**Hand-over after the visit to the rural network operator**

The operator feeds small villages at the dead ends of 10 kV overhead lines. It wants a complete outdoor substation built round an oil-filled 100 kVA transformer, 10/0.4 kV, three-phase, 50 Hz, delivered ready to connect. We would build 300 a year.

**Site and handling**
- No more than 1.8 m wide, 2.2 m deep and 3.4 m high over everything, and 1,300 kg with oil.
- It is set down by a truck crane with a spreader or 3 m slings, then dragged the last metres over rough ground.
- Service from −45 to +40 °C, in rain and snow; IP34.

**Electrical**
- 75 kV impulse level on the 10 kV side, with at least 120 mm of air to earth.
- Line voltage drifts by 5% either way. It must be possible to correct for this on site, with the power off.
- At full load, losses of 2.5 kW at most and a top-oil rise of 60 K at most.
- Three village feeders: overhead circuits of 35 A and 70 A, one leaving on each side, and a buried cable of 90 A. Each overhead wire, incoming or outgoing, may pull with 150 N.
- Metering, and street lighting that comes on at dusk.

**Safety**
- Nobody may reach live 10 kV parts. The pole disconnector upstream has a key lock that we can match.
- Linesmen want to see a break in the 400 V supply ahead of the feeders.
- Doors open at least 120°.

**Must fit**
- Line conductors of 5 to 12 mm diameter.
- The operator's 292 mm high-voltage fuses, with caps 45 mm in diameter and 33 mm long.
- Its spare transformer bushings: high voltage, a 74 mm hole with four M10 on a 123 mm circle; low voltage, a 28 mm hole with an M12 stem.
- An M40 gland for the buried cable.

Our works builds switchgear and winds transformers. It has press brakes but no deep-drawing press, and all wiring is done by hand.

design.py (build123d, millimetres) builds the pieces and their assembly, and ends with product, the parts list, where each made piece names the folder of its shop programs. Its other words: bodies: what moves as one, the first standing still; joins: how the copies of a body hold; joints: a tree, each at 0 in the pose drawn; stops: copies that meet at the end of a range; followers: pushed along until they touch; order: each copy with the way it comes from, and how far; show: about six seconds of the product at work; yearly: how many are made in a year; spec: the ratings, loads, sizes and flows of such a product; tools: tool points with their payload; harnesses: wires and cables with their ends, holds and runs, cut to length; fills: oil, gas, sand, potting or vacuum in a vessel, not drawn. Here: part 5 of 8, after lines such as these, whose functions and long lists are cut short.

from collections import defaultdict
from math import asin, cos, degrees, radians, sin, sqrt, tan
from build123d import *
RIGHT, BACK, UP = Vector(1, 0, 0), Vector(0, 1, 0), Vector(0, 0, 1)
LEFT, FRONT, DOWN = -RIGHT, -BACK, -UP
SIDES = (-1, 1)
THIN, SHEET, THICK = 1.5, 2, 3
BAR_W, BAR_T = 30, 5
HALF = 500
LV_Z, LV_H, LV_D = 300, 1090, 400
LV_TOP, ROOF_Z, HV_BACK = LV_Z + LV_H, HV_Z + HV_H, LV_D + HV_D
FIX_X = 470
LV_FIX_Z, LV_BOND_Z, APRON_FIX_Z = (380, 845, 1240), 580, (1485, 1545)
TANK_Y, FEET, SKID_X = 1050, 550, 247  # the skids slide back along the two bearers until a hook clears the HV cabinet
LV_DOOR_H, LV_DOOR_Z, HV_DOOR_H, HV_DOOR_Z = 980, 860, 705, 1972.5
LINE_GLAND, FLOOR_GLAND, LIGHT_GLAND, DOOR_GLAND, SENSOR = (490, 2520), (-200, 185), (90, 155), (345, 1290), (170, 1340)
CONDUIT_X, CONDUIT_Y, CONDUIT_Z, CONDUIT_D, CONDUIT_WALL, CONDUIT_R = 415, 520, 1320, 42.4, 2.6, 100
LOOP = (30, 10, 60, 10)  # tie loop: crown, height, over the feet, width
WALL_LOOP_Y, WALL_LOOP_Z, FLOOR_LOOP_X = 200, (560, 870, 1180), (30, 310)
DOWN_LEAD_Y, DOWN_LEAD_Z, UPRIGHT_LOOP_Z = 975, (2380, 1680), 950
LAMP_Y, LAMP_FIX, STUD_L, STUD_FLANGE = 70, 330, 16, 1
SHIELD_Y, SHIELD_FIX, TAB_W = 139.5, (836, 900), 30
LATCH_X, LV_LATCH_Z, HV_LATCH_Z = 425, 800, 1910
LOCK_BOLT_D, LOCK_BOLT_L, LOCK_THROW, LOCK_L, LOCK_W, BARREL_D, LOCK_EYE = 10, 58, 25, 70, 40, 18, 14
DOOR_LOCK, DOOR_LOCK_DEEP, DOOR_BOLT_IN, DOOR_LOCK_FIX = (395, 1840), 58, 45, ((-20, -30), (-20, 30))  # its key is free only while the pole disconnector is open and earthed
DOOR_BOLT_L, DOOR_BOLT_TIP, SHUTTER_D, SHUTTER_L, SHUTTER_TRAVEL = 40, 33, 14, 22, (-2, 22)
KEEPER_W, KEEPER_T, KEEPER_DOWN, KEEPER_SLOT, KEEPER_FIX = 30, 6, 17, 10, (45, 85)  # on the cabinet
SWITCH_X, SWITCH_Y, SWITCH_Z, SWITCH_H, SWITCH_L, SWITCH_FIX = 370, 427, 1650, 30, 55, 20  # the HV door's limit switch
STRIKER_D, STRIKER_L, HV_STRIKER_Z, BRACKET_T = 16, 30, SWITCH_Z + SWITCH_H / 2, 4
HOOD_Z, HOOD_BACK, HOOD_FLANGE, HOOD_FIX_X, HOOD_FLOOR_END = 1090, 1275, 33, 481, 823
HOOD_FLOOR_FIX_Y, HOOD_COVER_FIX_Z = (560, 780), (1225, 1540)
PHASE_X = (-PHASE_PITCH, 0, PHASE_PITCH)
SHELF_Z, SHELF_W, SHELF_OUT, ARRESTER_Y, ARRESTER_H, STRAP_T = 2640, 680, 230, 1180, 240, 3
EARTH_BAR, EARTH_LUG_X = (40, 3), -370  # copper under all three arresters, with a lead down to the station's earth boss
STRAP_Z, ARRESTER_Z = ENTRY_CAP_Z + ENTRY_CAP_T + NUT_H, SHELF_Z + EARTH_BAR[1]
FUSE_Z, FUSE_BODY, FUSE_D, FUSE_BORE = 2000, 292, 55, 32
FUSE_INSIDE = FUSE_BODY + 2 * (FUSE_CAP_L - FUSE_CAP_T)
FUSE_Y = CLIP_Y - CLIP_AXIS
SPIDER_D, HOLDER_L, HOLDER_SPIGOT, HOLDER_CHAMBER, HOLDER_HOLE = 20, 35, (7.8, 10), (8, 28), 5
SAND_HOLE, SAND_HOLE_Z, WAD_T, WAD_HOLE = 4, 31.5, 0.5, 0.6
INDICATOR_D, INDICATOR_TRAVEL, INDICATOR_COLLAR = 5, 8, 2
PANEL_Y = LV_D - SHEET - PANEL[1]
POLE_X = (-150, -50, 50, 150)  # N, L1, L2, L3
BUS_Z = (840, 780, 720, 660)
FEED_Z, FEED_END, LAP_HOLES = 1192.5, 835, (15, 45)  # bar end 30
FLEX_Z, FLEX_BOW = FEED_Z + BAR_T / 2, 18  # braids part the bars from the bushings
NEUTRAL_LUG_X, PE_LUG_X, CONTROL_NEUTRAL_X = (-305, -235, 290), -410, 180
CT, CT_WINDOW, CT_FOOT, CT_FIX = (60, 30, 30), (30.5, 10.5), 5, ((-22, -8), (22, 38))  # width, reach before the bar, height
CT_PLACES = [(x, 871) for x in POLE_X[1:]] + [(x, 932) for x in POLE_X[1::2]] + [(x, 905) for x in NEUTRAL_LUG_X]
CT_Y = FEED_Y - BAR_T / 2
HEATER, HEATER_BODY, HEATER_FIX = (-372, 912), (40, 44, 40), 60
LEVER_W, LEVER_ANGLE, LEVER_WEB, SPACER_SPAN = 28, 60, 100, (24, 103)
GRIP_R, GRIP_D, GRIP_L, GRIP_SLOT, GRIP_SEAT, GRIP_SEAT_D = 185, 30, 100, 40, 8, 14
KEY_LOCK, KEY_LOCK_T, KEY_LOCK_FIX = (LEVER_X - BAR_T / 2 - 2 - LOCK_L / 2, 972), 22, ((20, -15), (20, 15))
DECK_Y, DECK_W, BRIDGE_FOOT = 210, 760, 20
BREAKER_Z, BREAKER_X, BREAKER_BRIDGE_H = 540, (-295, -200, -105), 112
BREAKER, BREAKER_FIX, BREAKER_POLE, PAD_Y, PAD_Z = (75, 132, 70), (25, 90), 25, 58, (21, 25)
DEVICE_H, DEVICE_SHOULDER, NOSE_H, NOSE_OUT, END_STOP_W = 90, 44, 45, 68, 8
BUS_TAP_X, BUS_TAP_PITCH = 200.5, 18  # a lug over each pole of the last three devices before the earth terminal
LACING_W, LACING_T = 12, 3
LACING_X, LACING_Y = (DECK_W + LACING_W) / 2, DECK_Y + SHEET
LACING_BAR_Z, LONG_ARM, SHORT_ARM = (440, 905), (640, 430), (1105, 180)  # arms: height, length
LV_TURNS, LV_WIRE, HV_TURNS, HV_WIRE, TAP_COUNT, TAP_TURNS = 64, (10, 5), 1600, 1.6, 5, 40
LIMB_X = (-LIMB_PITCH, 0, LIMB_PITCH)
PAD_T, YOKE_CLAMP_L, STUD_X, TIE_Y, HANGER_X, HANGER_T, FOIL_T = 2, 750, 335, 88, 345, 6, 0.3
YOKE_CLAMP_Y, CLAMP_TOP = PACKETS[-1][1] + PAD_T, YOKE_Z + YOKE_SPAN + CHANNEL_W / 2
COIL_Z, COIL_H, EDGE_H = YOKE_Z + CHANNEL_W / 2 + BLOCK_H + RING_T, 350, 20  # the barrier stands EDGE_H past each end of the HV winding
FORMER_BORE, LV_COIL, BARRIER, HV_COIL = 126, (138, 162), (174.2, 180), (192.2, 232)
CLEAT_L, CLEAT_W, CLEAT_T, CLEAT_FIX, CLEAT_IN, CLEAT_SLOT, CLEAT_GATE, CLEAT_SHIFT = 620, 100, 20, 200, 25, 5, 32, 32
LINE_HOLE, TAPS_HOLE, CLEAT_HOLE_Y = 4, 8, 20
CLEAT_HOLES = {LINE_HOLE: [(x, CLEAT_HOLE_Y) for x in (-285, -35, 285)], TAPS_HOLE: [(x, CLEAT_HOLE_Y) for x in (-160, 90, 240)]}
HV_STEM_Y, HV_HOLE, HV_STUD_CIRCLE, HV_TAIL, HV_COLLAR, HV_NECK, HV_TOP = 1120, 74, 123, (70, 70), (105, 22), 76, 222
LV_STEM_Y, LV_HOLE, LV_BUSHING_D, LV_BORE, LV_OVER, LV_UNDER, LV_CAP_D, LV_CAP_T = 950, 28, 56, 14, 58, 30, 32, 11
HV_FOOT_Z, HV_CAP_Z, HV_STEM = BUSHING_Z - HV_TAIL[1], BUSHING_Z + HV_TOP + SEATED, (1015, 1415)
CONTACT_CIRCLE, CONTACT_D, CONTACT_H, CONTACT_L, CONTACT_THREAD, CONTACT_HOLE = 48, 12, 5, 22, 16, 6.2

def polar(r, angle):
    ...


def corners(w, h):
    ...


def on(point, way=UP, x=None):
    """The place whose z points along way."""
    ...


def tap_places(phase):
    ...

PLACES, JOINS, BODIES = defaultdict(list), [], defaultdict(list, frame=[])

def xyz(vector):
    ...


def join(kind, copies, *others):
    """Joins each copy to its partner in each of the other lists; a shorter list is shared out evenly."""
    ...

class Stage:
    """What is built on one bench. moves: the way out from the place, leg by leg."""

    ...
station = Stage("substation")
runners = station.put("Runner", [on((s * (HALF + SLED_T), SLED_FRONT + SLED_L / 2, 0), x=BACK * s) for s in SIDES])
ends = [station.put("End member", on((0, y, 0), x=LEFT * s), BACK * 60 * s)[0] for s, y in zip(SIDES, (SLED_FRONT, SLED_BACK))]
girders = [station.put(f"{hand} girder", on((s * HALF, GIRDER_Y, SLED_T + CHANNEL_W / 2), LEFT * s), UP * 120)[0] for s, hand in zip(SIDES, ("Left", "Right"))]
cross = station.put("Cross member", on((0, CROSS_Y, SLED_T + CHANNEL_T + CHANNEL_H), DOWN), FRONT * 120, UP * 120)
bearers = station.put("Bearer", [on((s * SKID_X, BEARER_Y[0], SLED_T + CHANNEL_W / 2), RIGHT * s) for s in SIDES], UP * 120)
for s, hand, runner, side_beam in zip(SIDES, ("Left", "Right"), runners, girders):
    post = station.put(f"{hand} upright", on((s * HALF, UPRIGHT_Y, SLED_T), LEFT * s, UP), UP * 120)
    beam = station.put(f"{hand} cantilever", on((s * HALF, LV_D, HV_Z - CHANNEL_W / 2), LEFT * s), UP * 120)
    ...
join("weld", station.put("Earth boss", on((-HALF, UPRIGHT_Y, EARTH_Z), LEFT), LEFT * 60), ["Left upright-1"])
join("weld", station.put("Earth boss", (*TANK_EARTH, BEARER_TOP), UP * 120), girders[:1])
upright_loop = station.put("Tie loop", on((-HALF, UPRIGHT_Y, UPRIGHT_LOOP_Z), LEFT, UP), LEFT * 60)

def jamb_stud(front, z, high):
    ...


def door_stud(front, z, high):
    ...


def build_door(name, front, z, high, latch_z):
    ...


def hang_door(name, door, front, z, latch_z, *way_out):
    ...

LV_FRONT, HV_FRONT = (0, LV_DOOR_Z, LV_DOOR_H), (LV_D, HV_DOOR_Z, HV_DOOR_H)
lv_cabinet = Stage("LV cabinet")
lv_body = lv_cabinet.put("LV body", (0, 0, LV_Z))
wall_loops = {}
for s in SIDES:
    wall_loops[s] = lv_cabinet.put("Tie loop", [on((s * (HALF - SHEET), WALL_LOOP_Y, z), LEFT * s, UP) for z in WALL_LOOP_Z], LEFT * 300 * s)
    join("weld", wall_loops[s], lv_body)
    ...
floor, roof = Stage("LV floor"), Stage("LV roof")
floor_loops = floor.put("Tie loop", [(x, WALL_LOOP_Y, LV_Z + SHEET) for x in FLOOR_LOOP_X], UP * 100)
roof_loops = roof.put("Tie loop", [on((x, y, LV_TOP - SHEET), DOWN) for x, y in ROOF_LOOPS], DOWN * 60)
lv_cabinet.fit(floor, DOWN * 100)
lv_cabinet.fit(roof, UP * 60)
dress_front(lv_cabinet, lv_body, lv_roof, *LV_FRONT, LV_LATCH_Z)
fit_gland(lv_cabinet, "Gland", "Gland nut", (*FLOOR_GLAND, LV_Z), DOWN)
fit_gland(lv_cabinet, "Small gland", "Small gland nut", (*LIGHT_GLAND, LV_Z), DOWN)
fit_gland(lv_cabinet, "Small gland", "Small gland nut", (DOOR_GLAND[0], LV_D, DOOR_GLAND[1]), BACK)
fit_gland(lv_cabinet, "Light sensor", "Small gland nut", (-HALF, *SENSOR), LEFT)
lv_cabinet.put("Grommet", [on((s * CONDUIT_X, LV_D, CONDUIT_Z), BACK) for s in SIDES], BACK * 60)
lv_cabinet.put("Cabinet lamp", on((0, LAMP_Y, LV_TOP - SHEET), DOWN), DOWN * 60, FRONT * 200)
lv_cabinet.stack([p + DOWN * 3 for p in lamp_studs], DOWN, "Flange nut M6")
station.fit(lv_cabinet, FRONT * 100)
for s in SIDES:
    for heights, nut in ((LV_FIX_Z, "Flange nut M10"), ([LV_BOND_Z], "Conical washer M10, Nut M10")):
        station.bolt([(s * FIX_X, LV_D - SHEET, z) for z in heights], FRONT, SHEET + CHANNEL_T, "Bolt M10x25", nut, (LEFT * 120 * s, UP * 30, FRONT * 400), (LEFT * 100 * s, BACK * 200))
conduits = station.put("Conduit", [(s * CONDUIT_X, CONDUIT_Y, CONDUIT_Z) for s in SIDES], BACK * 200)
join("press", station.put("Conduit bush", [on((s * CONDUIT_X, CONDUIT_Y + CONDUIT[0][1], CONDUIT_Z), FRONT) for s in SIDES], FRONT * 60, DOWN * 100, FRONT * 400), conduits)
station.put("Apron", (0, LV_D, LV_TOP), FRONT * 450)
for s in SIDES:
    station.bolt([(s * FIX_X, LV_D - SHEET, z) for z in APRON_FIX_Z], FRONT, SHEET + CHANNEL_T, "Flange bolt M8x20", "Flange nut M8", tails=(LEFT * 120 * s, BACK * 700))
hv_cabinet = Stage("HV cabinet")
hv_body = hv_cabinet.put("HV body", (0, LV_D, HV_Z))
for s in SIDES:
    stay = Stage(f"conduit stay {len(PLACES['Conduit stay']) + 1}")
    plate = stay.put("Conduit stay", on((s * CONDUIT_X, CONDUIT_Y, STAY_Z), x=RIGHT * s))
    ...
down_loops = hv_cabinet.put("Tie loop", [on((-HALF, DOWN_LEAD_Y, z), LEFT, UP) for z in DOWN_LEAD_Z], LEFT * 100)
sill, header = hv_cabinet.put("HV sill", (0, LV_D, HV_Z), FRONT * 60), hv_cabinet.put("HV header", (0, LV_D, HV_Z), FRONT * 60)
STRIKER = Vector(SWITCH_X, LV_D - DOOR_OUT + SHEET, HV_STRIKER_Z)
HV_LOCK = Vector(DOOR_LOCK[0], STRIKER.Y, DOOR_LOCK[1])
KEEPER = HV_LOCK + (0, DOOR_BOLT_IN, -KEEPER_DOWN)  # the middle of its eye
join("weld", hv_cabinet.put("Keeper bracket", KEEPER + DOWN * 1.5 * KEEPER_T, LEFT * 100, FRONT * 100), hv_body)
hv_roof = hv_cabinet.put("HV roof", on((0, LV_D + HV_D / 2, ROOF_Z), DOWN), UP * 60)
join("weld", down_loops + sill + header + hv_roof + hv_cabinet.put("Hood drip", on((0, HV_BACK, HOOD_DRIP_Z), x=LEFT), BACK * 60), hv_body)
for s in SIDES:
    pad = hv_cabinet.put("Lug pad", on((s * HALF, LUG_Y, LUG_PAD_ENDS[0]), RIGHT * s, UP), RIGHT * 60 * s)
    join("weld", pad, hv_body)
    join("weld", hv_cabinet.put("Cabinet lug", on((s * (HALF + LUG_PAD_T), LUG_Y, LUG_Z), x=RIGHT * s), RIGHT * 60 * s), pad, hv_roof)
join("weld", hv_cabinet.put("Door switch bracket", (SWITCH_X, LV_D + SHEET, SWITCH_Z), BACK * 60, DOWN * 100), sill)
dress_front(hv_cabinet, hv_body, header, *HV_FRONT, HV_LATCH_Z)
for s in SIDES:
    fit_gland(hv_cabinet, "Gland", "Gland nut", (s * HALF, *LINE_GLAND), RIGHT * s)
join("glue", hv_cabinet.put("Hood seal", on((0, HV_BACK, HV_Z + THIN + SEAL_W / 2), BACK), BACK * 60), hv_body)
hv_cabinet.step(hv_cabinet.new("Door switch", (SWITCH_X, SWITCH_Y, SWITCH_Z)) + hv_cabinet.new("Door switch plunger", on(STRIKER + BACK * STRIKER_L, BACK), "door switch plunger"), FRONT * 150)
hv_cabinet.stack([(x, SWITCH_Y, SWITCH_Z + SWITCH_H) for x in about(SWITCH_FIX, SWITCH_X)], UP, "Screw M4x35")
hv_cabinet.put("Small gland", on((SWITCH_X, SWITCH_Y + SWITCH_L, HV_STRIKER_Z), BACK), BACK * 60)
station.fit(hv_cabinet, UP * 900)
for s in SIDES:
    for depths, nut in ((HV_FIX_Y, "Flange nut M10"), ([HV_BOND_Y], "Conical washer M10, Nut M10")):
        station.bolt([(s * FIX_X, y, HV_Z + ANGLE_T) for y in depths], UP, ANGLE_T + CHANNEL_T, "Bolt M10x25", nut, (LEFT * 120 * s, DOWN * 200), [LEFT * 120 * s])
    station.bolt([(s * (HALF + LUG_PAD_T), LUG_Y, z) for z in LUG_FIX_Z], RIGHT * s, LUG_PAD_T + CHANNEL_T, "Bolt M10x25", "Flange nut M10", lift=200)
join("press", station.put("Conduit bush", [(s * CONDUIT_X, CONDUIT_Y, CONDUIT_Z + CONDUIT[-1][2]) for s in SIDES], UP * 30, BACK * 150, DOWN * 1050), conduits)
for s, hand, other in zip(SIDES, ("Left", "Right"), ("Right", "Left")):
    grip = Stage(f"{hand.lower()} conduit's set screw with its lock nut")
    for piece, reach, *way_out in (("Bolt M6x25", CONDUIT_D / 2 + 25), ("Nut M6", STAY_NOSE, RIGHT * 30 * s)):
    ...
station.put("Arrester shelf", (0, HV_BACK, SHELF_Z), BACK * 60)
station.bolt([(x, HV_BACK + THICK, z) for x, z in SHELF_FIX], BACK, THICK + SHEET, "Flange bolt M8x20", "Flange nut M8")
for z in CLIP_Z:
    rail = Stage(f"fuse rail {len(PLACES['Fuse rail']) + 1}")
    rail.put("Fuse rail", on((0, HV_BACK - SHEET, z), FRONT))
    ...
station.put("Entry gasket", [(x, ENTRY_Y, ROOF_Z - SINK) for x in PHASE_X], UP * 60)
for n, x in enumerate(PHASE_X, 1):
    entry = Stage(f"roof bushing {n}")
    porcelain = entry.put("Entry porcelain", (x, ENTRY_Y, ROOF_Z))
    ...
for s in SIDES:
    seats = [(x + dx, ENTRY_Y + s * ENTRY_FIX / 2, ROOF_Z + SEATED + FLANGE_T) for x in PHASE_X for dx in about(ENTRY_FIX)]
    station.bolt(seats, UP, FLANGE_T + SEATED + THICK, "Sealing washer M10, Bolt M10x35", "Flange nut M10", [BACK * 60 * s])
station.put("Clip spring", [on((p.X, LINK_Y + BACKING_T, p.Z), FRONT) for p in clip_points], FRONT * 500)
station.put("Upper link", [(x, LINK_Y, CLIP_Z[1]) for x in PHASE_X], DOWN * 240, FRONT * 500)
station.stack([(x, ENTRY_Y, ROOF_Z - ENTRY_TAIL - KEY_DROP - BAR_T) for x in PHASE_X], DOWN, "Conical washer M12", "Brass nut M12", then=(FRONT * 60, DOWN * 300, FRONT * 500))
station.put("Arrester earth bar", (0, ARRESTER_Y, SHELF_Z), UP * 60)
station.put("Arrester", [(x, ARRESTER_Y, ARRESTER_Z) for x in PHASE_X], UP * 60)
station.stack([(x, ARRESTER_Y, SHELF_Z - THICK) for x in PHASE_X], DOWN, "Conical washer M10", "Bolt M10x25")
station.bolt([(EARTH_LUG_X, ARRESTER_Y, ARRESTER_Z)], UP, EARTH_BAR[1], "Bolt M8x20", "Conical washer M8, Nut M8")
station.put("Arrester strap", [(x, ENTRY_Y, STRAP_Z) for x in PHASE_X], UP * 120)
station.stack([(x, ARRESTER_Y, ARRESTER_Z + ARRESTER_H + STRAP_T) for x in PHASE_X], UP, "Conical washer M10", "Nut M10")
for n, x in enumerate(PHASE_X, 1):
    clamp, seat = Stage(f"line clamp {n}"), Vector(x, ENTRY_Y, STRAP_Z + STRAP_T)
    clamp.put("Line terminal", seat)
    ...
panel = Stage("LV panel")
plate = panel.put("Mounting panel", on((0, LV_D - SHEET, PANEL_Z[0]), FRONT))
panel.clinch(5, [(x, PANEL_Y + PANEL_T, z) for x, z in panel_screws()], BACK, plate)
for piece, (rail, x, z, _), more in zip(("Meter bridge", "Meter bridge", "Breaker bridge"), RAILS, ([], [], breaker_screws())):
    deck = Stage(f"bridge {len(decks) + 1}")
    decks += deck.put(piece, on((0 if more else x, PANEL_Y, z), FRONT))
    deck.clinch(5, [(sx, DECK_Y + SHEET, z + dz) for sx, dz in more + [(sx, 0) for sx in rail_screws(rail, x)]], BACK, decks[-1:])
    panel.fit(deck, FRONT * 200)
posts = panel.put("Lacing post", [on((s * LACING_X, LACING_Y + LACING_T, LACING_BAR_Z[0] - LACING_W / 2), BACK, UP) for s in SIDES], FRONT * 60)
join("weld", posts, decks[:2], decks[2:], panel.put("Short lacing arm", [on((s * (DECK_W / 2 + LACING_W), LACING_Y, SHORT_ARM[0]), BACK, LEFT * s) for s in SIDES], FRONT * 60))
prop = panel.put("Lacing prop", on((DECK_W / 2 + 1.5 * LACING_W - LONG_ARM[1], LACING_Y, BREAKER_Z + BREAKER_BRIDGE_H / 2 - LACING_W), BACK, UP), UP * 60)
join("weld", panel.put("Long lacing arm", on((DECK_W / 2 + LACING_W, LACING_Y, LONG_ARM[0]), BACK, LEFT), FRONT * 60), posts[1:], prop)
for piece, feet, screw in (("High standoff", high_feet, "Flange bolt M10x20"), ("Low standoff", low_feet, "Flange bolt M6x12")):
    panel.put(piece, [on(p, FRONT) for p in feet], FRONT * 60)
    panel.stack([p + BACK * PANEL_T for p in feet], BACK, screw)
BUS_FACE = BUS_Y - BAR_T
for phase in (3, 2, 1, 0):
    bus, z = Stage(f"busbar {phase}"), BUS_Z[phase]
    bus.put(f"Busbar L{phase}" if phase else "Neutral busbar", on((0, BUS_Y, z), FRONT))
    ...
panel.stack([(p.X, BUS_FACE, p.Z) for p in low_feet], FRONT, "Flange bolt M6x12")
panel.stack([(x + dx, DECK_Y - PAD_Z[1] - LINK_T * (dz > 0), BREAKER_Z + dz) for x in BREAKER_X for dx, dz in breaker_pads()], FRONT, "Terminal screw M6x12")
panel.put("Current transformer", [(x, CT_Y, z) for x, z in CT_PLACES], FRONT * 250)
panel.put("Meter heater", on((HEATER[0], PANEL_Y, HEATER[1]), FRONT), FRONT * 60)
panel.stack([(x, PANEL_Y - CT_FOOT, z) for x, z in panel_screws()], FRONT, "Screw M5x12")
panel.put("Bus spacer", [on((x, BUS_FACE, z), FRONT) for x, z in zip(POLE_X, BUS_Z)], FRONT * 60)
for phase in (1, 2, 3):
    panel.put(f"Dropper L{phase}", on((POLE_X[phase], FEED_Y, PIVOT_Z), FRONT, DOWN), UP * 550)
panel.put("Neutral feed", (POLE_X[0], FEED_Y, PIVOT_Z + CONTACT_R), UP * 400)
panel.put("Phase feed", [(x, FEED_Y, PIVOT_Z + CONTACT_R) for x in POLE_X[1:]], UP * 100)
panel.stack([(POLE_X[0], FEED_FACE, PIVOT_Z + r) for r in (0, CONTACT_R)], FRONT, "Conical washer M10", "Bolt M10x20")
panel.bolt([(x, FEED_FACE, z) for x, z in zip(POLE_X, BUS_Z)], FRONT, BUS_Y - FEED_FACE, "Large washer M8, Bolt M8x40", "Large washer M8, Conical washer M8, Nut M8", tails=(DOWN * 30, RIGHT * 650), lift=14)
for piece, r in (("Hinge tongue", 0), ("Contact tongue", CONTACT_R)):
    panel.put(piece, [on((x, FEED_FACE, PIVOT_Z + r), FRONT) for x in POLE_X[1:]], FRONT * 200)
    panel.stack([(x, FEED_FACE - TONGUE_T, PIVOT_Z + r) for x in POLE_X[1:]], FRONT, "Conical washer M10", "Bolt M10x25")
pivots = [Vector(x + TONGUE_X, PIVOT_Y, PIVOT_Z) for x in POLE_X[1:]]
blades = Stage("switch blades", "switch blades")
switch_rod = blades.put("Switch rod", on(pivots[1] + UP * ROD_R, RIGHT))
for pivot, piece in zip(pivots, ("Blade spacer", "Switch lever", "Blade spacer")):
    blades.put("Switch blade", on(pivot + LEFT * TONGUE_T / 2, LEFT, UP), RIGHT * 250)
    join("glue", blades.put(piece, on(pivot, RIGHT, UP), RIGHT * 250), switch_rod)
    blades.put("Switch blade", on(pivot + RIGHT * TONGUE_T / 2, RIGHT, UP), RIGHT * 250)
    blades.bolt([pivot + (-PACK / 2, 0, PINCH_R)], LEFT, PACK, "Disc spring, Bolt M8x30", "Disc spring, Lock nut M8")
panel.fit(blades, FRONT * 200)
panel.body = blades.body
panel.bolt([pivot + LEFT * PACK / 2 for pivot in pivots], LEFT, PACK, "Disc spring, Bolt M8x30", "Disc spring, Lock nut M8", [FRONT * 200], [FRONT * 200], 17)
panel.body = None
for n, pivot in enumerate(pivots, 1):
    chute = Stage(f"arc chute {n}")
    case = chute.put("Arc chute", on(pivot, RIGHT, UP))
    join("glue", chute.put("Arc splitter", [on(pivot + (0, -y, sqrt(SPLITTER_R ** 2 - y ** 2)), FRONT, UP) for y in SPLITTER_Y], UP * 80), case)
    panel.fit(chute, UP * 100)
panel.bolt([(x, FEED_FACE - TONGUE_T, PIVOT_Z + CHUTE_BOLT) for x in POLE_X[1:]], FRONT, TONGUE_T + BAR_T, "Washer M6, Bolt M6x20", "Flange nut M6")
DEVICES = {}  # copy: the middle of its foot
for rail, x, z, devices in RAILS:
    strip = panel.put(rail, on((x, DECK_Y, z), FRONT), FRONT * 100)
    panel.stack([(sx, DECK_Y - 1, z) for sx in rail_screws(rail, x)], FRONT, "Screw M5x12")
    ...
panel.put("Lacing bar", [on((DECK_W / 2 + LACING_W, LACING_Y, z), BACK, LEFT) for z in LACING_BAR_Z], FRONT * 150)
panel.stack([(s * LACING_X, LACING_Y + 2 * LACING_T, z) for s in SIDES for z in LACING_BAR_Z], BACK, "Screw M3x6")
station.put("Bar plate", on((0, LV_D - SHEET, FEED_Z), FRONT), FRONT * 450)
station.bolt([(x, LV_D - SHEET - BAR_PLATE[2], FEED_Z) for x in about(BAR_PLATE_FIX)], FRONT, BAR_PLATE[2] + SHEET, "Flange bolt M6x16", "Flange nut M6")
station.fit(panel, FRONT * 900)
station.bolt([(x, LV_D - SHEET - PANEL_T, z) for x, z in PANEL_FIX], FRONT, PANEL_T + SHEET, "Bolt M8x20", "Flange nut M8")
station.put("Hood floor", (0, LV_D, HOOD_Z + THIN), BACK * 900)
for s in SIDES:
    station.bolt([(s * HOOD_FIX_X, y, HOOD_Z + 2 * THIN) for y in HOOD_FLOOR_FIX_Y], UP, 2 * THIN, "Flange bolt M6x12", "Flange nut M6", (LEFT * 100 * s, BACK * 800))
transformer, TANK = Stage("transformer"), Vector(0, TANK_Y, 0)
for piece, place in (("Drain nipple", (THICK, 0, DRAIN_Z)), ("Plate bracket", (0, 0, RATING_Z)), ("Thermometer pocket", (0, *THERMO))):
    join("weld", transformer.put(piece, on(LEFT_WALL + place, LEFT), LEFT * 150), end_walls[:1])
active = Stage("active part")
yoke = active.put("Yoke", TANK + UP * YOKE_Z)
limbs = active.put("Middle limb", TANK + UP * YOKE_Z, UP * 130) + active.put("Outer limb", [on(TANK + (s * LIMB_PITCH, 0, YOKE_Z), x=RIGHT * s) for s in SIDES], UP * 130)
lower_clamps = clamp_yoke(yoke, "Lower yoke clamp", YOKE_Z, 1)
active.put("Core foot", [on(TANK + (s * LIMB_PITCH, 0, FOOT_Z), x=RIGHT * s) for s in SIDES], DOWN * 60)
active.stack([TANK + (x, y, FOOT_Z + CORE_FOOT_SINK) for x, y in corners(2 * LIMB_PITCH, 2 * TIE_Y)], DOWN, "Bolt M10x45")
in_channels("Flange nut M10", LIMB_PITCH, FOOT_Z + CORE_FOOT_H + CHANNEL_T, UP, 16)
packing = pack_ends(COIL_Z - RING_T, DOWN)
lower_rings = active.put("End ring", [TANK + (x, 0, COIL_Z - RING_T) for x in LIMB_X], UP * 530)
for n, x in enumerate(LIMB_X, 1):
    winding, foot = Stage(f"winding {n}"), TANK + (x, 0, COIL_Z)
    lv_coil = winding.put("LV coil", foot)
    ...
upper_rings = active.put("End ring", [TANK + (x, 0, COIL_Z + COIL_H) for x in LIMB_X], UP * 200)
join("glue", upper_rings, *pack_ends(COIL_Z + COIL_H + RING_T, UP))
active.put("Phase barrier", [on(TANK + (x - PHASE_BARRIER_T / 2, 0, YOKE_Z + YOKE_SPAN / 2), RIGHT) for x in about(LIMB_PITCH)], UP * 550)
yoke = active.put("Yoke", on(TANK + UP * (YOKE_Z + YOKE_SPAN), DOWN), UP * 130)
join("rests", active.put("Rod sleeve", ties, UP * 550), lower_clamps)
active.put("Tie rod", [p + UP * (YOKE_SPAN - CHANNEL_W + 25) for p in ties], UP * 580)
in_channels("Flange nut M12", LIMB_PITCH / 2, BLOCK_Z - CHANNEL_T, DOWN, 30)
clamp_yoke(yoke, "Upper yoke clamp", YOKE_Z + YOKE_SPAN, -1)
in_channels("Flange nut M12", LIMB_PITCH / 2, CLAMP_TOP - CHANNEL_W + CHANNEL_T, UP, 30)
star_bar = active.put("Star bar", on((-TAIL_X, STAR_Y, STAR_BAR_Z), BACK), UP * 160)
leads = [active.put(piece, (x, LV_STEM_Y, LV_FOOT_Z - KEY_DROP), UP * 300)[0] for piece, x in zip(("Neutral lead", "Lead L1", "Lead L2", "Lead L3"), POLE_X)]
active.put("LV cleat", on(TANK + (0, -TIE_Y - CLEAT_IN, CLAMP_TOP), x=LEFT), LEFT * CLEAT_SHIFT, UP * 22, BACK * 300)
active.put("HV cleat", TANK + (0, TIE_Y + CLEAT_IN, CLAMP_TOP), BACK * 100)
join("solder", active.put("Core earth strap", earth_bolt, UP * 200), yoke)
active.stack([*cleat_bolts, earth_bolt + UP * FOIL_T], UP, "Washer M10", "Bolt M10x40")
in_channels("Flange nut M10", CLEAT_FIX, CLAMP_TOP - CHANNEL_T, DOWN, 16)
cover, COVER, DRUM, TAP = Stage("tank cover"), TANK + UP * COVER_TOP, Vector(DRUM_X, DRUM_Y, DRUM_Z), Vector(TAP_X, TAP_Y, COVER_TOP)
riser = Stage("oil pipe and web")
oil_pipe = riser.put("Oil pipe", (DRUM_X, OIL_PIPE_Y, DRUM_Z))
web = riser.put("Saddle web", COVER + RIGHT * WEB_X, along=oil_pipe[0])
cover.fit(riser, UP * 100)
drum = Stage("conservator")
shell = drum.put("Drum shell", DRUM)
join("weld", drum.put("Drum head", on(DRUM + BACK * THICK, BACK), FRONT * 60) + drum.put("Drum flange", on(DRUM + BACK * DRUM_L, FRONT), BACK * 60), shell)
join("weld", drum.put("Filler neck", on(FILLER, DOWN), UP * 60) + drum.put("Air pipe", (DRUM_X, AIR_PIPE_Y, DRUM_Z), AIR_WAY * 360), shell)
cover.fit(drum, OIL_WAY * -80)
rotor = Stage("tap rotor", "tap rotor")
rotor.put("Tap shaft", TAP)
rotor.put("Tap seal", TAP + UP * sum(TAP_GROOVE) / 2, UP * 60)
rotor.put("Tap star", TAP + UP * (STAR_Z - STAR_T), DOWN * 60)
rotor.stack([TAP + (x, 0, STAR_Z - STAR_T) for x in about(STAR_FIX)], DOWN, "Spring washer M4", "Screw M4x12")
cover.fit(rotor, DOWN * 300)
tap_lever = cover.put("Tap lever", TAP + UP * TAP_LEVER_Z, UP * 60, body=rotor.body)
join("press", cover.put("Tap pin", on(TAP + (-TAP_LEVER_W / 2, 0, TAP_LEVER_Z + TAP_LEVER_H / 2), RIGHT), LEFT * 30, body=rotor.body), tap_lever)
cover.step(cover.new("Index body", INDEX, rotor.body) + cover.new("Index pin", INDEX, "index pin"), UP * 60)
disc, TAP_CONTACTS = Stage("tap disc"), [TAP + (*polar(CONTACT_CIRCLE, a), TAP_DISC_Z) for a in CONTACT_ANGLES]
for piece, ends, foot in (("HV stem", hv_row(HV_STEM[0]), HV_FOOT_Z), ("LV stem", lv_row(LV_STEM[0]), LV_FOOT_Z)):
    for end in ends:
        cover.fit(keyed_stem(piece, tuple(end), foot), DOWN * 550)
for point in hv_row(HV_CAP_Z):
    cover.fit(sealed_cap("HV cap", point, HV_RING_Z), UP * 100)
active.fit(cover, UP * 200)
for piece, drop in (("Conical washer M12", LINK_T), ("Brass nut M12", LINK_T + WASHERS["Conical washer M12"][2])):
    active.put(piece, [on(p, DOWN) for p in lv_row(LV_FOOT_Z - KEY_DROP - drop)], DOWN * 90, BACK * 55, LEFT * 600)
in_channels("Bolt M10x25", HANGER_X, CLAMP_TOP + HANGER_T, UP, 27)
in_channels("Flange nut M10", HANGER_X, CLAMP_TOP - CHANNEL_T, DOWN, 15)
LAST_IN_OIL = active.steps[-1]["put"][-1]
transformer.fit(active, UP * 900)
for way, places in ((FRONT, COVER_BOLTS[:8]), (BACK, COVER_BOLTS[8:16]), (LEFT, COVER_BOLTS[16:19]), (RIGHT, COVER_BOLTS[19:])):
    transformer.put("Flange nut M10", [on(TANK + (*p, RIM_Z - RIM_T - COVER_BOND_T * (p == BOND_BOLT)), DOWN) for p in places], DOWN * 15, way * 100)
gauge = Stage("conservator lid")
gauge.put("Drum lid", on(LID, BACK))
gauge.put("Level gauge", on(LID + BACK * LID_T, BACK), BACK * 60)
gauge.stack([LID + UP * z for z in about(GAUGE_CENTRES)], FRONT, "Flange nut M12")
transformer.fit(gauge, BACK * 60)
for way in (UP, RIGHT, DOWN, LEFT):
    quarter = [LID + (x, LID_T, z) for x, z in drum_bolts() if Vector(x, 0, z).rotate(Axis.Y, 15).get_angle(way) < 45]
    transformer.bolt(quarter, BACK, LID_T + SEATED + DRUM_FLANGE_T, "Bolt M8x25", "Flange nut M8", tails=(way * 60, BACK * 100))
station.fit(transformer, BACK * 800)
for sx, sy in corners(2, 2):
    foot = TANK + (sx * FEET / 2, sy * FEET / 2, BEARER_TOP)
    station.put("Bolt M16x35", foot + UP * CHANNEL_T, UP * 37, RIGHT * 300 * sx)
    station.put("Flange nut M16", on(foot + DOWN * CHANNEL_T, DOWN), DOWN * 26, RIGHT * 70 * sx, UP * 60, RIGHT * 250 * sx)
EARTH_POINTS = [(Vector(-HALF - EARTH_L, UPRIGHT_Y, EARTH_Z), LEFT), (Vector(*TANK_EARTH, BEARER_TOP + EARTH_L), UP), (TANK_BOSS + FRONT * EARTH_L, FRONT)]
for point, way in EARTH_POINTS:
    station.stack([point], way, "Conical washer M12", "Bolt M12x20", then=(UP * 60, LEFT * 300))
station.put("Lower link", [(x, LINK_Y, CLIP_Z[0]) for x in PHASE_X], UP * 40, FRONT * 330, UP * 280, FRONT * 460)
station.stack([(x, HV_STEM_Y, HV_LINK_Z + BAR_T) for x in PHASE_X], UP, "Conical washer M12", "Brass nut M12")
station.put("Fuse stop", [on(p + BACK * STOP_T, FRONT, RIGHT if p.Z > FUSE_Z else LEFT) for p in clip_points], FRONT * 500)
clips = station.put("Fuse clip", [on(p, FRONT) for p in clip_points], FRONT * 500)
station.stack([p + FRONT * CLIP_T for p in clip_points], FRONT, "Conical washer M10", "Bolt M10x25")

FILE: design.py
for n, x in enumerate(PHASE_X):
    fuse, middle = Stage(f"fuse {n + 1}"), Vector(x, FUSE_Y, FUSE_Z)
    low = middle + DOWN * FUSE_INSIDE / 2
    core = fuse.put("Fuse core", middle)
    holders = [fuse.put("Core holder", on(middle - way * FUSE_INSIDE / 2, way), way * -60)[0] for way in (UP, DOWN)]
    join("glue", holders, core)
    join("solder", fuse.put("Fuse element", middle, in_place="wound"), holders)
    fuse.put("Fuse wad", low + UP * (HOLDER_CHAMBER[1] - WAD_T), DOWN * 60)
    fuse.put("Indicator spring", low + UP * (INDICATOR_TRAVEL + INDICATOR_COLLAR), DOWN * 60)
    pin = fuse.put("Indicator pin", low, DOWN * 60)
    join("solder", fuse.put("Trip wire", low, in_place="threaded"), pin, holders[1:])
    tube = fuse.put("Fuse tube", middle, UP * 400)
    caps = [fuse.put(piece, on(middle + way * FUSE_BODY / 2, way), way * 60)[0] for piece, way in (("Indicator cap", DOWN), ("Fuse cap", UP))]
    join("glue", caps, tube)
    join("solder", caps, holders)
    join("snap", caps, clips[n::3])
    station.fit(fuse, FRONT * 500)

# ---- LV links to the transformer, shield and grip
station.put("Flexible link", [(x, LV_STEM_Y, FLEX_Z) for x in POLE_X], UP * 300, BACK * 500)
station.stack([(x, LV_STEM_Y, FLEX_Z + BAR_T) for x in POLE_X], UP, "Conical washer M12", "Brass nut M12")
for s in SIDES:
    laps = [(x, FEED_END - y, FLEX_Z + BAR_T) for x in POLE_X if x * s > 0 for y in LAP_HOLES]
    station.bolt(laps, UP, 2 * BAR_T, "Bolt M10x25", "Conical washer M10, Nut M10", (UP * 270, BACK * 500), (RIGHT * 30 * s, UP * 320, BACK * 500))
shield, LV_LOCK = Stage("shield"), Vector(KEY_LOCK[0], SHIELD_Y - THIN, KEY_LOCK[1])
sheet = shield.put("Shield", on((0, SHIELD_Y, LV_DOOR_Z), FRONT))
shield.clinch(5, [LV_LOCK + (dx, THIN, dz) for dx, dz in KEY_LOCK_FIX], BACK, sheet)
shield.step(shield.new("Key lock", on(LV_LOCK, FRONT)) + shield.new("Lock bolt", on(LV_LOCK + (LOCK_L / 2, -KEY_LOCK_T / 2, 0), LEFT), "lock bolt"), FRONT * 60)
shield.stack([LV_LOCK + (dx, -KEY_LOCK_T, dz) for dx, dz in KEY_LOCK_FIX], FRONT, "Screw M5x30")
station.fit(shield, FRONT * 200)
station.stack([(x, SHIELD_Y - THIN, LV_DOOR_Z + z) for x, z in corners(*SHIELD_FIX)], FRONT, "Flange bolt M6x12")
LEVER_WAY = UP.rotate(Axis.X, LEVER_ANGLE)
station.body = blades.body
station.put("Switch grip", on(pivots[1] + LEVER_WAY * GRIP_R, LEVER_WAY), LEVER_WAY * 200)
station.bolt([pivots[1] + LEVER_WAY * (GRIP_R + GRIP_SLOT / 2) + RIGHT * GRIP_SEAT], RIGHT, 2 * GRIP_SEAT, "Screw M5x25", "Lock nut M5")
station.body = None

# ---- Doors and hood cover
lv_door, _ = build_door("LV", *LV_FRONT, LV_LATCH_Z)
hang_door("LV", lv_door, 0, LV_DOOR_Z, LV_LATCH_Z)
hv_door, hv_leaf = build_door("HV", *HV_FRONT, HV_LATCH_Z)

lock_seat, THROUGH_HOOD = on(HV_LOCK, FRONT, DOWN), (LEFT * 270, BACK * 100, DOWN * 410, BACK * 800)
lock_studs = [Plane(lock_seat).from_local_coords(p) for p in DOOR_LOCK_FIX]
join("weld", hv_door.put("Door striker", on(STRIKER, BACK), BACK * 60) + hv_door.put("Lock stud", [on(p, BACK) for p in lock_studs], BACK * 60), hv_leaf)
bolt = hv_door.new("Door lock bolt", on(HV_LOCK + (0, DOOR_BOLT_IN, -DOOR_BOLT_TIP)), "door lock bolt")
shutter = hv_door.new("Door lock shutter", on(KEEPER + FRONT * KEEPER_W / 2, FRONT), "door lock shutter")
hv_door.step(hv_door.new("Door lock", lock_seat) + bolt + shutter, BACK * 60)
hv_door.stack([p + BACK * THICK for p in lock_studs], BACK, "Flange nut M6", lift=80)
hang_door("HV", hv_door, LV_D, HV_DOOR_Z, HV_LATCH_Z, *THROUGH_HOOD)
station.put("Lock keeper", KEEPER + DOWN * KEEPER_T / 2, BACK * 40, *THROUGH_HOOD, aside={bolt[0]: xyz(UP * LOCK_THROW)})
station.stack([KEEPER + (x, 0, KEEPER_T / 2) for x in KEEPER_FIX], UP, "Flange bolt M6x12", then=(BACK * 40, *THROUGH_HOOD))
station.put("Hood cover", (0, LV_D, HOOD_Z), BACK * 35, UP * 500, BACK * 400)
station.stack([(s * HOOD_FIX_X, HOOD_BACK, z) for s in SIDES for z in HOOD_COVER_FIX_Z], BACK, "Flange bolt M6x12")


# ======== Wiring
# Supply: 10 kV from the pole disconnector > line clamps > roof bushings > fuses > transformer; 400 V > knife switch > busbars > breakers > feeders.

FREE_LENGTHS = {  # from each end or hold to the next, run by run
    "HV line lead 1": [220, 150], "Tap leads 1": [356, 298, 65, 49, 44, 49, 65], "HV line lead 2": [220, 155], "Tap leads 2": [356, 86, 65, 49, 44, 49, 65],
    "HV line lead 3": [220, 150], "Tap leads 3": [337, 140, 65, 49, 44, 49, 65], "Control breaker L1": [325], "Lighting fuses L1": [325], "LV arrester L1": [325],
    "Control breaker L2": [275], "Lighting fuses L2": [275], "LV arrester L2": [275], "Control breaker L3": [235], "Lighting fuses L3": [235], "LV arrester L3": [235],
    "Rail neutral": [325], "Control loom": [59, 59, 59, 39, 75, 75, 74, 80, 80, 80, 80, 80, 80, 80, 80, 80, 85, 75, 75, 95, 95, 125, 100, 100, 100, 100, 95, 95, 140,
    135, 100, 110, 90, 80, 51, 56, 56, 50, 140, 35, 65, 85, 85, 65, 31, 120, 65, 23, 23, 31, 33, 28, 42, 42, 80, 85, 69, 59, 31, 90, 31, 170, 42, 70, 120, 75, 70, 70,
    120, 87, 65, 38, 80], "Feeder 1": [84, 77, 84, 270, 320, 270, 450, 51, 1670, 111], "Feeder 2": [84, 77, 84, 835, 114, 85], "Feeder 3": [84, 77, 84, 165, 290, 335, 320,
    270, 465, 51, 1755, 111], "Street lighting": [115, 135, 93, 93], "Light sensor": [135, 300, 300, 385], "Lamp": [120, 450], "Door switch": [51, 480, 390],
    "Neutral to earth": [265], "LV arrester earth": [56], "Rail earth": [360], "Arrester down lead": [515, 703, 1000, 685], "Tank bond": [295],
    "LV door bond": [255], "HV door bond": [255],
}
HARNESSES, PHASES = [], (("L1", "brown"), ("L2", "black"), ("L3", "grey"))


class Harness:
    def __init__(self, name, after=None, **style):
        self.style = style
        self.ends, self.holds, self.runs, self.wires, self.cables, self.lengths = {}, {}, [], [], [], iter(FREE_LENGTHS.get(name, ()))
        HARNESSES.append({"name": name, "ends": self.ends, "holds": self.holds, "runs": self.runs, "wires": self.wires, "cables": self.cables} | ({"after": after} if after else {}))

    def end(self, name, copy, by, at, out, **more):
        self.ends[name] = ({"on": copy} if copy else {}) | {"by": by, "at": xyz(at), "along" if by == "strip" else "out": xyz(out), **more}
        return name

    def lug(self, name, piece, m, at, out, axis, **more):
        """A ring lug on the copy of this piece that lies nearest."""
        n = min(range(len(PLACES[piece])), key=lambda k: (PLACES[piece][k].position - Vector(at)).length)
        return self.end(name, f"{piece}-{n + 1}", f"ring M{m}", at, out, row=xyz(axis), **more)

    def terminals(self, name, device, way, pitch=4, dx=0, out=22):
        return self.end(name, device, "ferrule", DEVICES[device] + (dx, -out, 0) + way * DEVICE_H / 2, way, row=xyz(RIGHT), pitch=pitch)

    def hold(self, name, at, along, **by):
        self.holds[name] = {**by, "at": xyz(at), "along": xyz(along)}
        return name

    def loop(self, name, copy, d, aside=0):
        """A tie round a bundle of this diameter on a tie loop's crown."""
        plane = Plane(PLACES["Tie loop"][int(copy.rpartition("-")[2]) - 1])
        return self.hold(name, plane.from_local_coords((0, aside, LOOP[1] + d / 2)), plane.x_dir, tie=copy)

    def run(self, first, *rest, **more):
        via = [first]
        for item in rest:
            if isinstance(via[-1], str):
                via.append(next(self.lengths, 0))
            via.append(item if isinstance(item, str) else xyz(item))
        self.runs.append({"via": via, **self.style, **more})

    def wire(self, net, size, amps, *pins):
        self.wires += [[net, a, b, size, amps] for a, b in zip(pins, pins[1:])]

    def cable(self, kind, d, first, last, amps, *cores):
        self.cables.append({"kind": kind, "d": d, "from": first, "to": last, "cores": [[net, str(n), str(n), colour, amps] for n, (net, colour) in enumerate(cores, 1)]})


# ---- Line and tap leads in the tank
LEAD_HOLE_Y, COIL_BACK = TANK_Y + TIE_Y + CLEAT_IN + CLEAT_HOLE_Y, TANK_Y + HV_COIL[1] / 2
for n, (x, sector, (line_x, _), (taps_x, _)) in enumerate(zip(LIMB_X, (1, 0, 2), *CLEAT_HOLES.values()), 1):
    h = Harness(f"HV line lead {n}", LAST_IN_OIL)
    h.run(h.end("coil", f"HV coil-{n}", "solder", TANK + (x, 0, COIL_Z + COIL_H - 2 * EDGE_H) + polar(HV_COIL[1] / 2, 90 - (line_x - x) / 2), BACK),
          h.hold("cleat", (line_x, LEAD_HOLE_Y, CLAMP_TOP + CLEAT_T / 2), UP, by="HV cleat-1"), h.end("stem", f"HV stem-{n}", "solder", (PHASE_X[n - 1], HV_STEM_Y, HV_STEM[0]), DOWN), cover="sleeve")
    h.wire(f"H{n}", "2.5 mm2 PTFE white", 5.8, "coil.1", "stem.1")
    h = Harness(f"Tap leads {n}", LAST_IN_OIL)
    h.run(h.end("coil", f"HV coil-{n}", "solder", (x, COIL_BACK, COIL_Z + COIL_H / 2), BACK, row=xyz(UP), pitch=4), (x, LEAD_HOLE_Y + 8, 600), (taps_x, LEAD_HOLE_Y + 4, 800),
          h.hold("cleat", (taps_x, LEAD_HOLE_Y, CLAMP_TOP + CLEAT_T / 2), UP, by="HV cleat-1"), h.hold("fan", TAP + (*polar(CONTACT_CIRCLE, 90 + 120 * sector), -160), UP), cover="tape", dressed=True)
    for tap in range(1, TAP_COUNT + 1):
        k = TAP_COUNT * sector + tap
        h.run("fan", h.end(f"tap{tap}", f"Tap contact-{k}", "solder", TAP_CONTACTS[k - 1] + DOWN * CONTACT_L, DOWN))
        h.wire(f"H{n} tap {tap}", "2.5 mm2 PTFE white", 5.8, f"coil.{tap}", f"tap{tap}.1")

# ---- Taps from the busbars to the rail
PANEL_WIRED, PANEL_FITTED = panel.steps[-1]["put"][-1], "Hood floor-1"
for phase, (net, colour) in enumerate(PHASES, 1):
    for x, device, amps in zip(tap_places(phase), ("Control breaker", "Lighting fuses", "LV arrester"), (10, 16, 0.1)):
        h = Harness(f"{device} {net}", PANEL_WIRED)
        h.run(h.lug("bar", f"Busbar {net}", 6, (x, BUS_FACE, BUS_Z[phase]), UP, FRONT), h.terminals("rail", f"{device}-1", UP, dx=(phase - 2) * BUS_TAP_PITCH, out=30))
        h.wire(net, f"6 mm2 {colour}", amps, "bar.1", "rail.1")
h = Harness("Rail neutral", PANEL_WIRED)
h.run(h.lug("bar", "Neutral busbar", 6, (CONTROL_NEUTRAL_X, BUS_FACE, BUS_Z[0]), DOWN, FRONT), (CONTROL_NEUTRAL_X, 250, 780), h.terminals("rail", "Neutral block-1", UP, dx=11, out=30))
h.wire("N", "6 mm2 blue", 16, "bar.1", "rail.1")

# ---- Control loom on the lacing bars
h, LOOM_Y, CT_BAR_Z = Harness("Control loom", PANEL_WIRED), LACING_Y - 4, LACING_BAR_Z[1] + LACING_W / 2 + 9


def laced(copy, z, xs, y=LACING_Y - 7):
    """A row of ties along a lacing bar or arm."""
    return [h.hold(f"tie{len(h.holds)}", (x, y, z), RIGHT, tie=copy) for x in xs]


def post_tie(side, z):
    return h.hold(f"tie{len(h.holds)}", (side * LACING_X, LOOM_Y, z), UP, tie=posts[side > 0])


def rail_branches(copy, z, way, lead, devices):
    """A tie beside each device, and the branch from it to the device's terminals."""
    ties = laced(copy, z, [DEVICES[device].X + lead for device in devices.values()])
    for tie, (name, device) in zip(ties, devices.items()):
        h.run(tie, h.terminals(name, device, way))
    return ties


def unit_branches(ties, ends):
    for tie, end in zip(ties, ends):
        h.run(tie, end)
    return ties


def ct_end(n):
    x, z = CT_PLACES[n - 1]
    return h.end(f"ct{n}", f"Current transformer-{n}", "ferrule", (x, CT_Y - CT[1], z + CT[2] / 2), FRONT, row=xyz(RIGHT), pitch=8)


shunts = [h.end(f"shunt{n}", f"Breaker-{n}", "lead", (x + BREAKER_POLE / 2, DECK_Y - 8, BREAKER_Z - BREAKER[1] / 2), DOWN, row=xyz(RIGHT), pitch=3) for n, x in enumerate(BREAKER_X, 1)]
low_bar = unit_branches(laced("Lacing bar-1", LACING_BAR_Z[0], [x + 50 for x in BREAKER_X], LACING_Y - 6), shunts) + laced("Lacing bar-1", LACING_BAR_Z[0], [50])
low_bar.append(h.hold("trip fork", (DEVICES["Trip relay-1"].X, LACING_Y - 20, LACING_BAR_Z[0] + 15), UP))
h.run(low_bar[-1], h.terminals("trips", "Trip relay-1", DOWN))
low_bar += rail_branches("Lacing bar-1", LACING_BAR_Z[0], DOWN, 30, {"n": "Neutral block-1", "mcb": "Control breaker-1", "fuses": "Lighting fuses-1"})
low_bar += laced("Lacing bar-1", LACING_BAR_Z[0], [DEVICES["LV arrester-1"].X + 30])
long_arm = rail_branches("Long lacing arm-1", LONG_ARM[0], UP, 35, {"socket": "Service socket-1", "mode": "Rail switch-2", "photo": "Photo relay-1", "lights": "Lighting contactor-1", "trip": "Trip relay-1"})
right_arm = rail_branches("Short lacing arm-2", SHORT_ARM[0], UP, 35, {"overload": "Overload relay-1", **{f"fault{n}": f"Earth fault relay-{n}" for n in (1, 2, 3)}})
left_arm = rail_branches("Short lacing arm-1", SHORT_ARM[0], UP, -25, {"meter": "Energy meter-1", "select": "Voltage selector-1", "service": "Rail switch-1"})
ct_bar = unit_branches(laced("Lacing bar-2", CT_BAR_Z, (330, 300, 215, 185, 20, -20, -85, -200, -270, -335), LACING_Y + LACING_T / 2),
                       [ct_end(8), h.terminals("strip", "Terminal strip-1", DOWN, 6), *map(ct_end, (3, 5, 2, 4, 1, 7, 6)),
                        h.end("heater", "Meter heater-1", "ferrule", (HEATER[0], PANEL_Y - HEATER_BODY[2], HEATER[1]), FRONT, row=xyz(RIGHT), pitch=8)])
low_fork, high_fork = (h.hold(f"fork{z:.0f}", (LACING_X, LOOM_Y - LACING_T, z), UP) for z in (LONG_ARM[0], CT_BAR_Z))
h.run(*low_bar, post_tie(1, 472), post_tie(1, 606), low_fork, post_tie(1, 700), post_tie(1, 780), post_tie(1, 860), high_fork, post_tie(1, 950), post_tie(1, 1062), *right_arm[::-1])
long_arm += laced("Long lacing arm-1", LONG_ARM[0], [240, 320])
h.run(*long_arm, low_fork)
h.run(high_fork, *ct_bar, post_tie(-1, 950), post_tie(-1, 1062), *left_arm)
h.run(long_arm[-1], h.terminals("earth", "Earth terminal-1", UP))
# Each earth-fault relay fires its own feeder's shunt trip; the overload relay and the door switch fire all three through the trip relay.
for net, colour, amps, *pins in (
        ("C1", "brown", 1, "mcb.1", "trip.3", "overload.5", "fault1.3", "fault2.3", "fault3.3", "strip.5"), ("C1", "brown", 6, "mcb.1", "meter.1", "select.1", "service.1"),
        ("C2", "black", 1, "mcb.2", "photo.1", "mode.3"), ("C2", "black", 6, "mcb.2", "meter.2", "select.2"), ("C3", "grey", 6, "mcb.3", "meter.3", "select.3"),
        ("N", "blue", 0.1, "n.1", "meter.4"), ("N", "blue", 0.1, "n.2", "strip.4", "heater.2"), ("N", "blue", 0.2, "n.3", "trip.2", "lights.5", "photo.2"),
        ("N", "blue", 0.5, "n.4", "shunt3.2", "shunt2.2", "shunt1.2"), ("N", "blue", 6, "n.5", "socket.2"), ("PE", "green-yellow", 0, "earth.1", "socket.3"),
        ("SOCKET", "brown", 6, "select.4", "socket.1"), ("HEAT", "brown", 0.1, "service.2", "heater.1"), ("LAMP", "brown", 0.1, "service.3", "strip.3"),
        ("TRIP", "red", 0.1, "trip.1", "overload.6", "strip.6"), *[(f"SHUNT{n}", "red", 0.5, f"fault{n}.4", f"trips.{n}", f"shunt{n}.1") for n in (1, 2, 3)],
        ("DUSK", "red", 0.1, "photo.3", "mode.2"), ("LIGHTS", "red", 0.1, "mode.1", "lights.4"), ("CELL1", "white", 0.01, "photo.4", "strip.1"), ("CELL2", "white", 0.01, "photo.5", "strip.2")):
    h.wire(net, f"1.5 mm2 {colour}", amps, *pins)
for n, (device, pin) in enumerate((("meter", 4), ("meter", 6), ("meter", 8), ("overload", 0), ("overload", 2), ("fault1", 0), ("fault2", 0), ("fault3", 0)), 1):
    for k in (1, 2):
        h.wire(f"CT{n} S{k}", "1.5 mm2 violet", 5, f"ct{n}.{k}", f"{device}.{pin + k}")
for n, (net, colour) in enumerate(PHASES, 1):
    h.wire(f"{net} fused", f"4 mm2 {colour}", 10, f"fuses.{n}", f"lights.{n}")

# ---- Feeders: two rise through the conduits to the line brackets, one leaves through the floor
for n, (x, lug_x, side, mm2, amps) in enumerate(zip(BREAKER_X, NEUTRAL_LUG_X, (-1, 0, 1), (35, 50, 35), (40, 100, 80)), 1):
    h = Harness(f"Feeder {n}", PANEL_FITTED, cover="sleeve")
    h.hold("fork", (x, DECK_Y - PAD_Z[1] - 5, 395), DOWN)
    for k, (net, colour) in enumerate(PHASES, 1):
        h.run(h.lug(net, "Breaker pads", 6, (x + (k - 2) * BREAKER_POLE, DECK_Y - PAD_Z[1], BREAKER_Z - PAD_Y), DOWN, FRONT, mm2=mm2), "fork")  # narrow-palm lugs
        h.wire(f"{net} feeder {n}", f"{mm2} mm2 {colour}", amps, f"{net}.1", f"line.{k}")
    h.lug("N", "Bolt M8x20", 8, (lug_x, BUS_FACE, BUS_Z[0]), UP, FRONT, after="Current transformer-8")
    h.wire("N", f"{mm2} mm2 blue", amps / 4, "N.1", "line.4")
    through_ct = [(lug_x, CT_Y, z) for z in (895, 945)]
    if side:
        low, middle, high = (h.loop(f"wall{k}", copy, 24) for k, copy in enumerate(wall_loops[side]))
        h.run("fork", *[h.loop(f"floor{k}", copy, 22) for k, copy in enumerate(floor_loops) if side > 0], low, middle, h.hold("join", (side * 475, WALL_LOOP_Y, 1130), UP))
        h.run("N", *through_ct, (lug_x, CT_Y, 1050), (side * 380, 290, 1085), "join")
        h.run("join", high, (side * 440, 260, 1300), (side * CONDUIT_X, 370, CONDUIT_Z), (side * CONDUIT_X, 490, 1350), *[(side * CONDUIT_X, CONDUIT_Y, z) for z in (1430, 1900, 2410)],
              h.hold("gland", (side * (HALF + 15), *LINE_GLAND), RIGHT, by=f"Gland-{2 + (side > 0)}"), h.end("line", None, "open", (side * 595, LINE_GLAND[0], LINE_GLAND[1] - 55), UP))
    else:
        h.run("N", *through_ct, (lug_x - 15, 285, 985), *[(lug_x - dx, 252, z) for dx, z in ((35, 940), (35, 800), (12, 680), (12, 480))], "fork")
        h.run("fork", h.hold("gland", (*FLOOR_GLAND, LV_Z - 15), UP, by="Gland-1"), h.end("line", None, "open", (*FLOOR_GLAND, 200), UP))

h = Harness("Street lighting", PANEL_FITTED)
h.run(h.terminals("contactor", "Lighting contactor-1", DOWN, 9, out=34), h.end("jacket", None, "strip", (*LIGHT_GLAND, 380), DOWN))
h.run(h.terminals("neutral", "Neutral block-1", DOWN, dx=-16, out=38), "jacket")
h.run("jacket", h.hold("gland", (*LIGHT_GLAND, LV_Z - 10), UP, by="Small gland-1"), h.end("line", None, "open", (*LIGHT_GLAND, 200), UP))
lighting = [(f"{net} lighting", colour) for net, colour in PHASES] + [("N", "blue")]
for n, (net, colour) in enumerate(lighting, 1):
    h.wire(net, f"2.5 mm2 {colour}", 10, f"contactor.{n}" if n < 4 else "neutral.1", f"jacket.{n}")
h.cable("4x2.5 cable", 9.6, "jacket", "line", 10, *lighting)

# ---- Light sensor, lamp and door switch
h = Harness("Light sensor", PANEL_FITTED)
h.run(h.end("cell", "Light sensor-1", "lead", (25 - HALF, *SENSOR), RIGHT), *[h.loop(f"roof{k}", roof_loops[k], 7) for k in (2, 1, 0)], h.terminals("strip", "Terminal strip-1", UP, 6, -13, 36))
h.cable("2x1.5 cable", 6.9, "cell", "strip", 0.01, ("CELL1", "brown"), ("CELL2", "blue"))
h = Harness("Lamp", PANEL_FITTED)
h.run(h.end("lamp", "Cabinet lamp-1", "lead", (LAMP_FIX / 2 - 20, LAMP_Y, LV_TOP - 25), RIGHT), h.loop("roof", roof_loops[3], 7), (335, 170, 1345), h.terminals("strip", "Terminal strip-1", UP, 6, 0, 36))
h.cable("2x1.5 cable", 6.9, "lamp", "strip", 0.1, ("LAMP", "brown"), ("N", "blue"))
h = Harness("Door switch", PANEL_FITTED)
h.run(h.end("switch", "Door switch-1", "screw", (SWITCH_X, SWITCH_Y + 14, HV_STRIKER_Z), BACK, row=xyz(RIGHT), pitch=4), h.hold("entry", (SWITCH_X, SWITCH_Y + SWITCH_L + 12, HV_STRIKER_Z), BACK, by="Small gland-3"),
      (DOOR_GLAND[0], 540, 1480), h.hold("gland", (DOOR_GLAND[0], LV_D + 12, DOOR_GLAND[1]), BACK, by="Small gland-2"), h.terminals("strip", "Terminal strip-1", UP, 6, 13, 36))
h.cable("2x1.5 rubber cable", 9.5, "switch", "strip", 0.1, ("C1", "brown"), ("TRIP", "black"))

# ---- Earthing
h = Harness("Neutral to earth", PANEL_FITTED)
h.run(h.lug("bar", "Bolt M8x20", 8, (PE_LUG_X, BUS_FACE, BUS_Z[0]), DOWN, FRONT), h.lug("frame", "Bolt M10x25", 10, (-FIX_X, LV_D - SHEET, LV_BOND_Z), UP, FRONT))
h.wire("N>PE", "35 mm2 green-yellow", 0, "bar.1", "frame.1")
h = Harness("LV arrester earth", PANEL_WIRED)
h.run(h.terminals("arrester", "LV arrester-1", DOWN, out=30), h.terminals("earth", "Earth terminal-1", DOWN, out=30))
h.wire("PE", "6 mm2 green-yellow", 0, "arrester.1", "earth.1")
h = Harness("Rail earth", PANEL_FITTED)
h.run(h.terminals("earth", "Earth terminal-1", UP, out=36), (415, 190, 660), h.lug("frame", "Bolt M10x25", 10, (FIX_X, LV_D - SHEET, LV_BOND_Z), UP, FRONT))
h.wire("PE", "10 mm2 green-yellow", 0, "earth.1", "frame.1")
h = Harness("Arrester down lead")
h.run(h.lug("bar", "Bolt M8x20", 8, (EARTH_LUG_X, ARRESTER_Y, ARRESTER_Z), LEFT, UP), (-520, 1080, 2630), (-520, DOWN_LEAD_Y, 2560),
      *[h.loop(f"wall{k}", copy, 9) for k, copy in enumerate(down_loops)], (-520, 940, 1420), (-520, 520, 1100), h.loop("upright", upright_loop[0], 9), h.lug("boss", "Bolt M12x20", 12, EARTH_POINTS[0][0], UP, LEFT))
h.wire("PE", "25 mm2 green-yellow", 0, "bar.1", "boss.1")
h = Harness("Tank bond")
h.run(h.lug("tank", "Bolt M12x20", 12, EARTH_POINTS[2][0], DOWN, FRONT), h.lug("sled", "Bolt M12x20", 12, EARTH_POINTS[1][0], BACK, UP))
h.wire("PE", "25 mm2 green-yellow", 0, "tank.1", "sled.1")
for name, front in (("LV", LV_FRONT), ("HV", HV_FRONT)):
    h = Harness(f"{name} door bond", f"@{name} door")
    h.run(h.lug("jamb", "Earth stud", 6, jamb_stud(*front) + BACK * STUD_FLANGE, DOWN, BACK), h.lug("door", "Earth stud", 6, door_stud(*front) + BACK * STUD_FLANGE, UP, BACK))
    h.wire("PE", "6 mm2 flex green-yellow", 0, "jamb.1", "door.1")
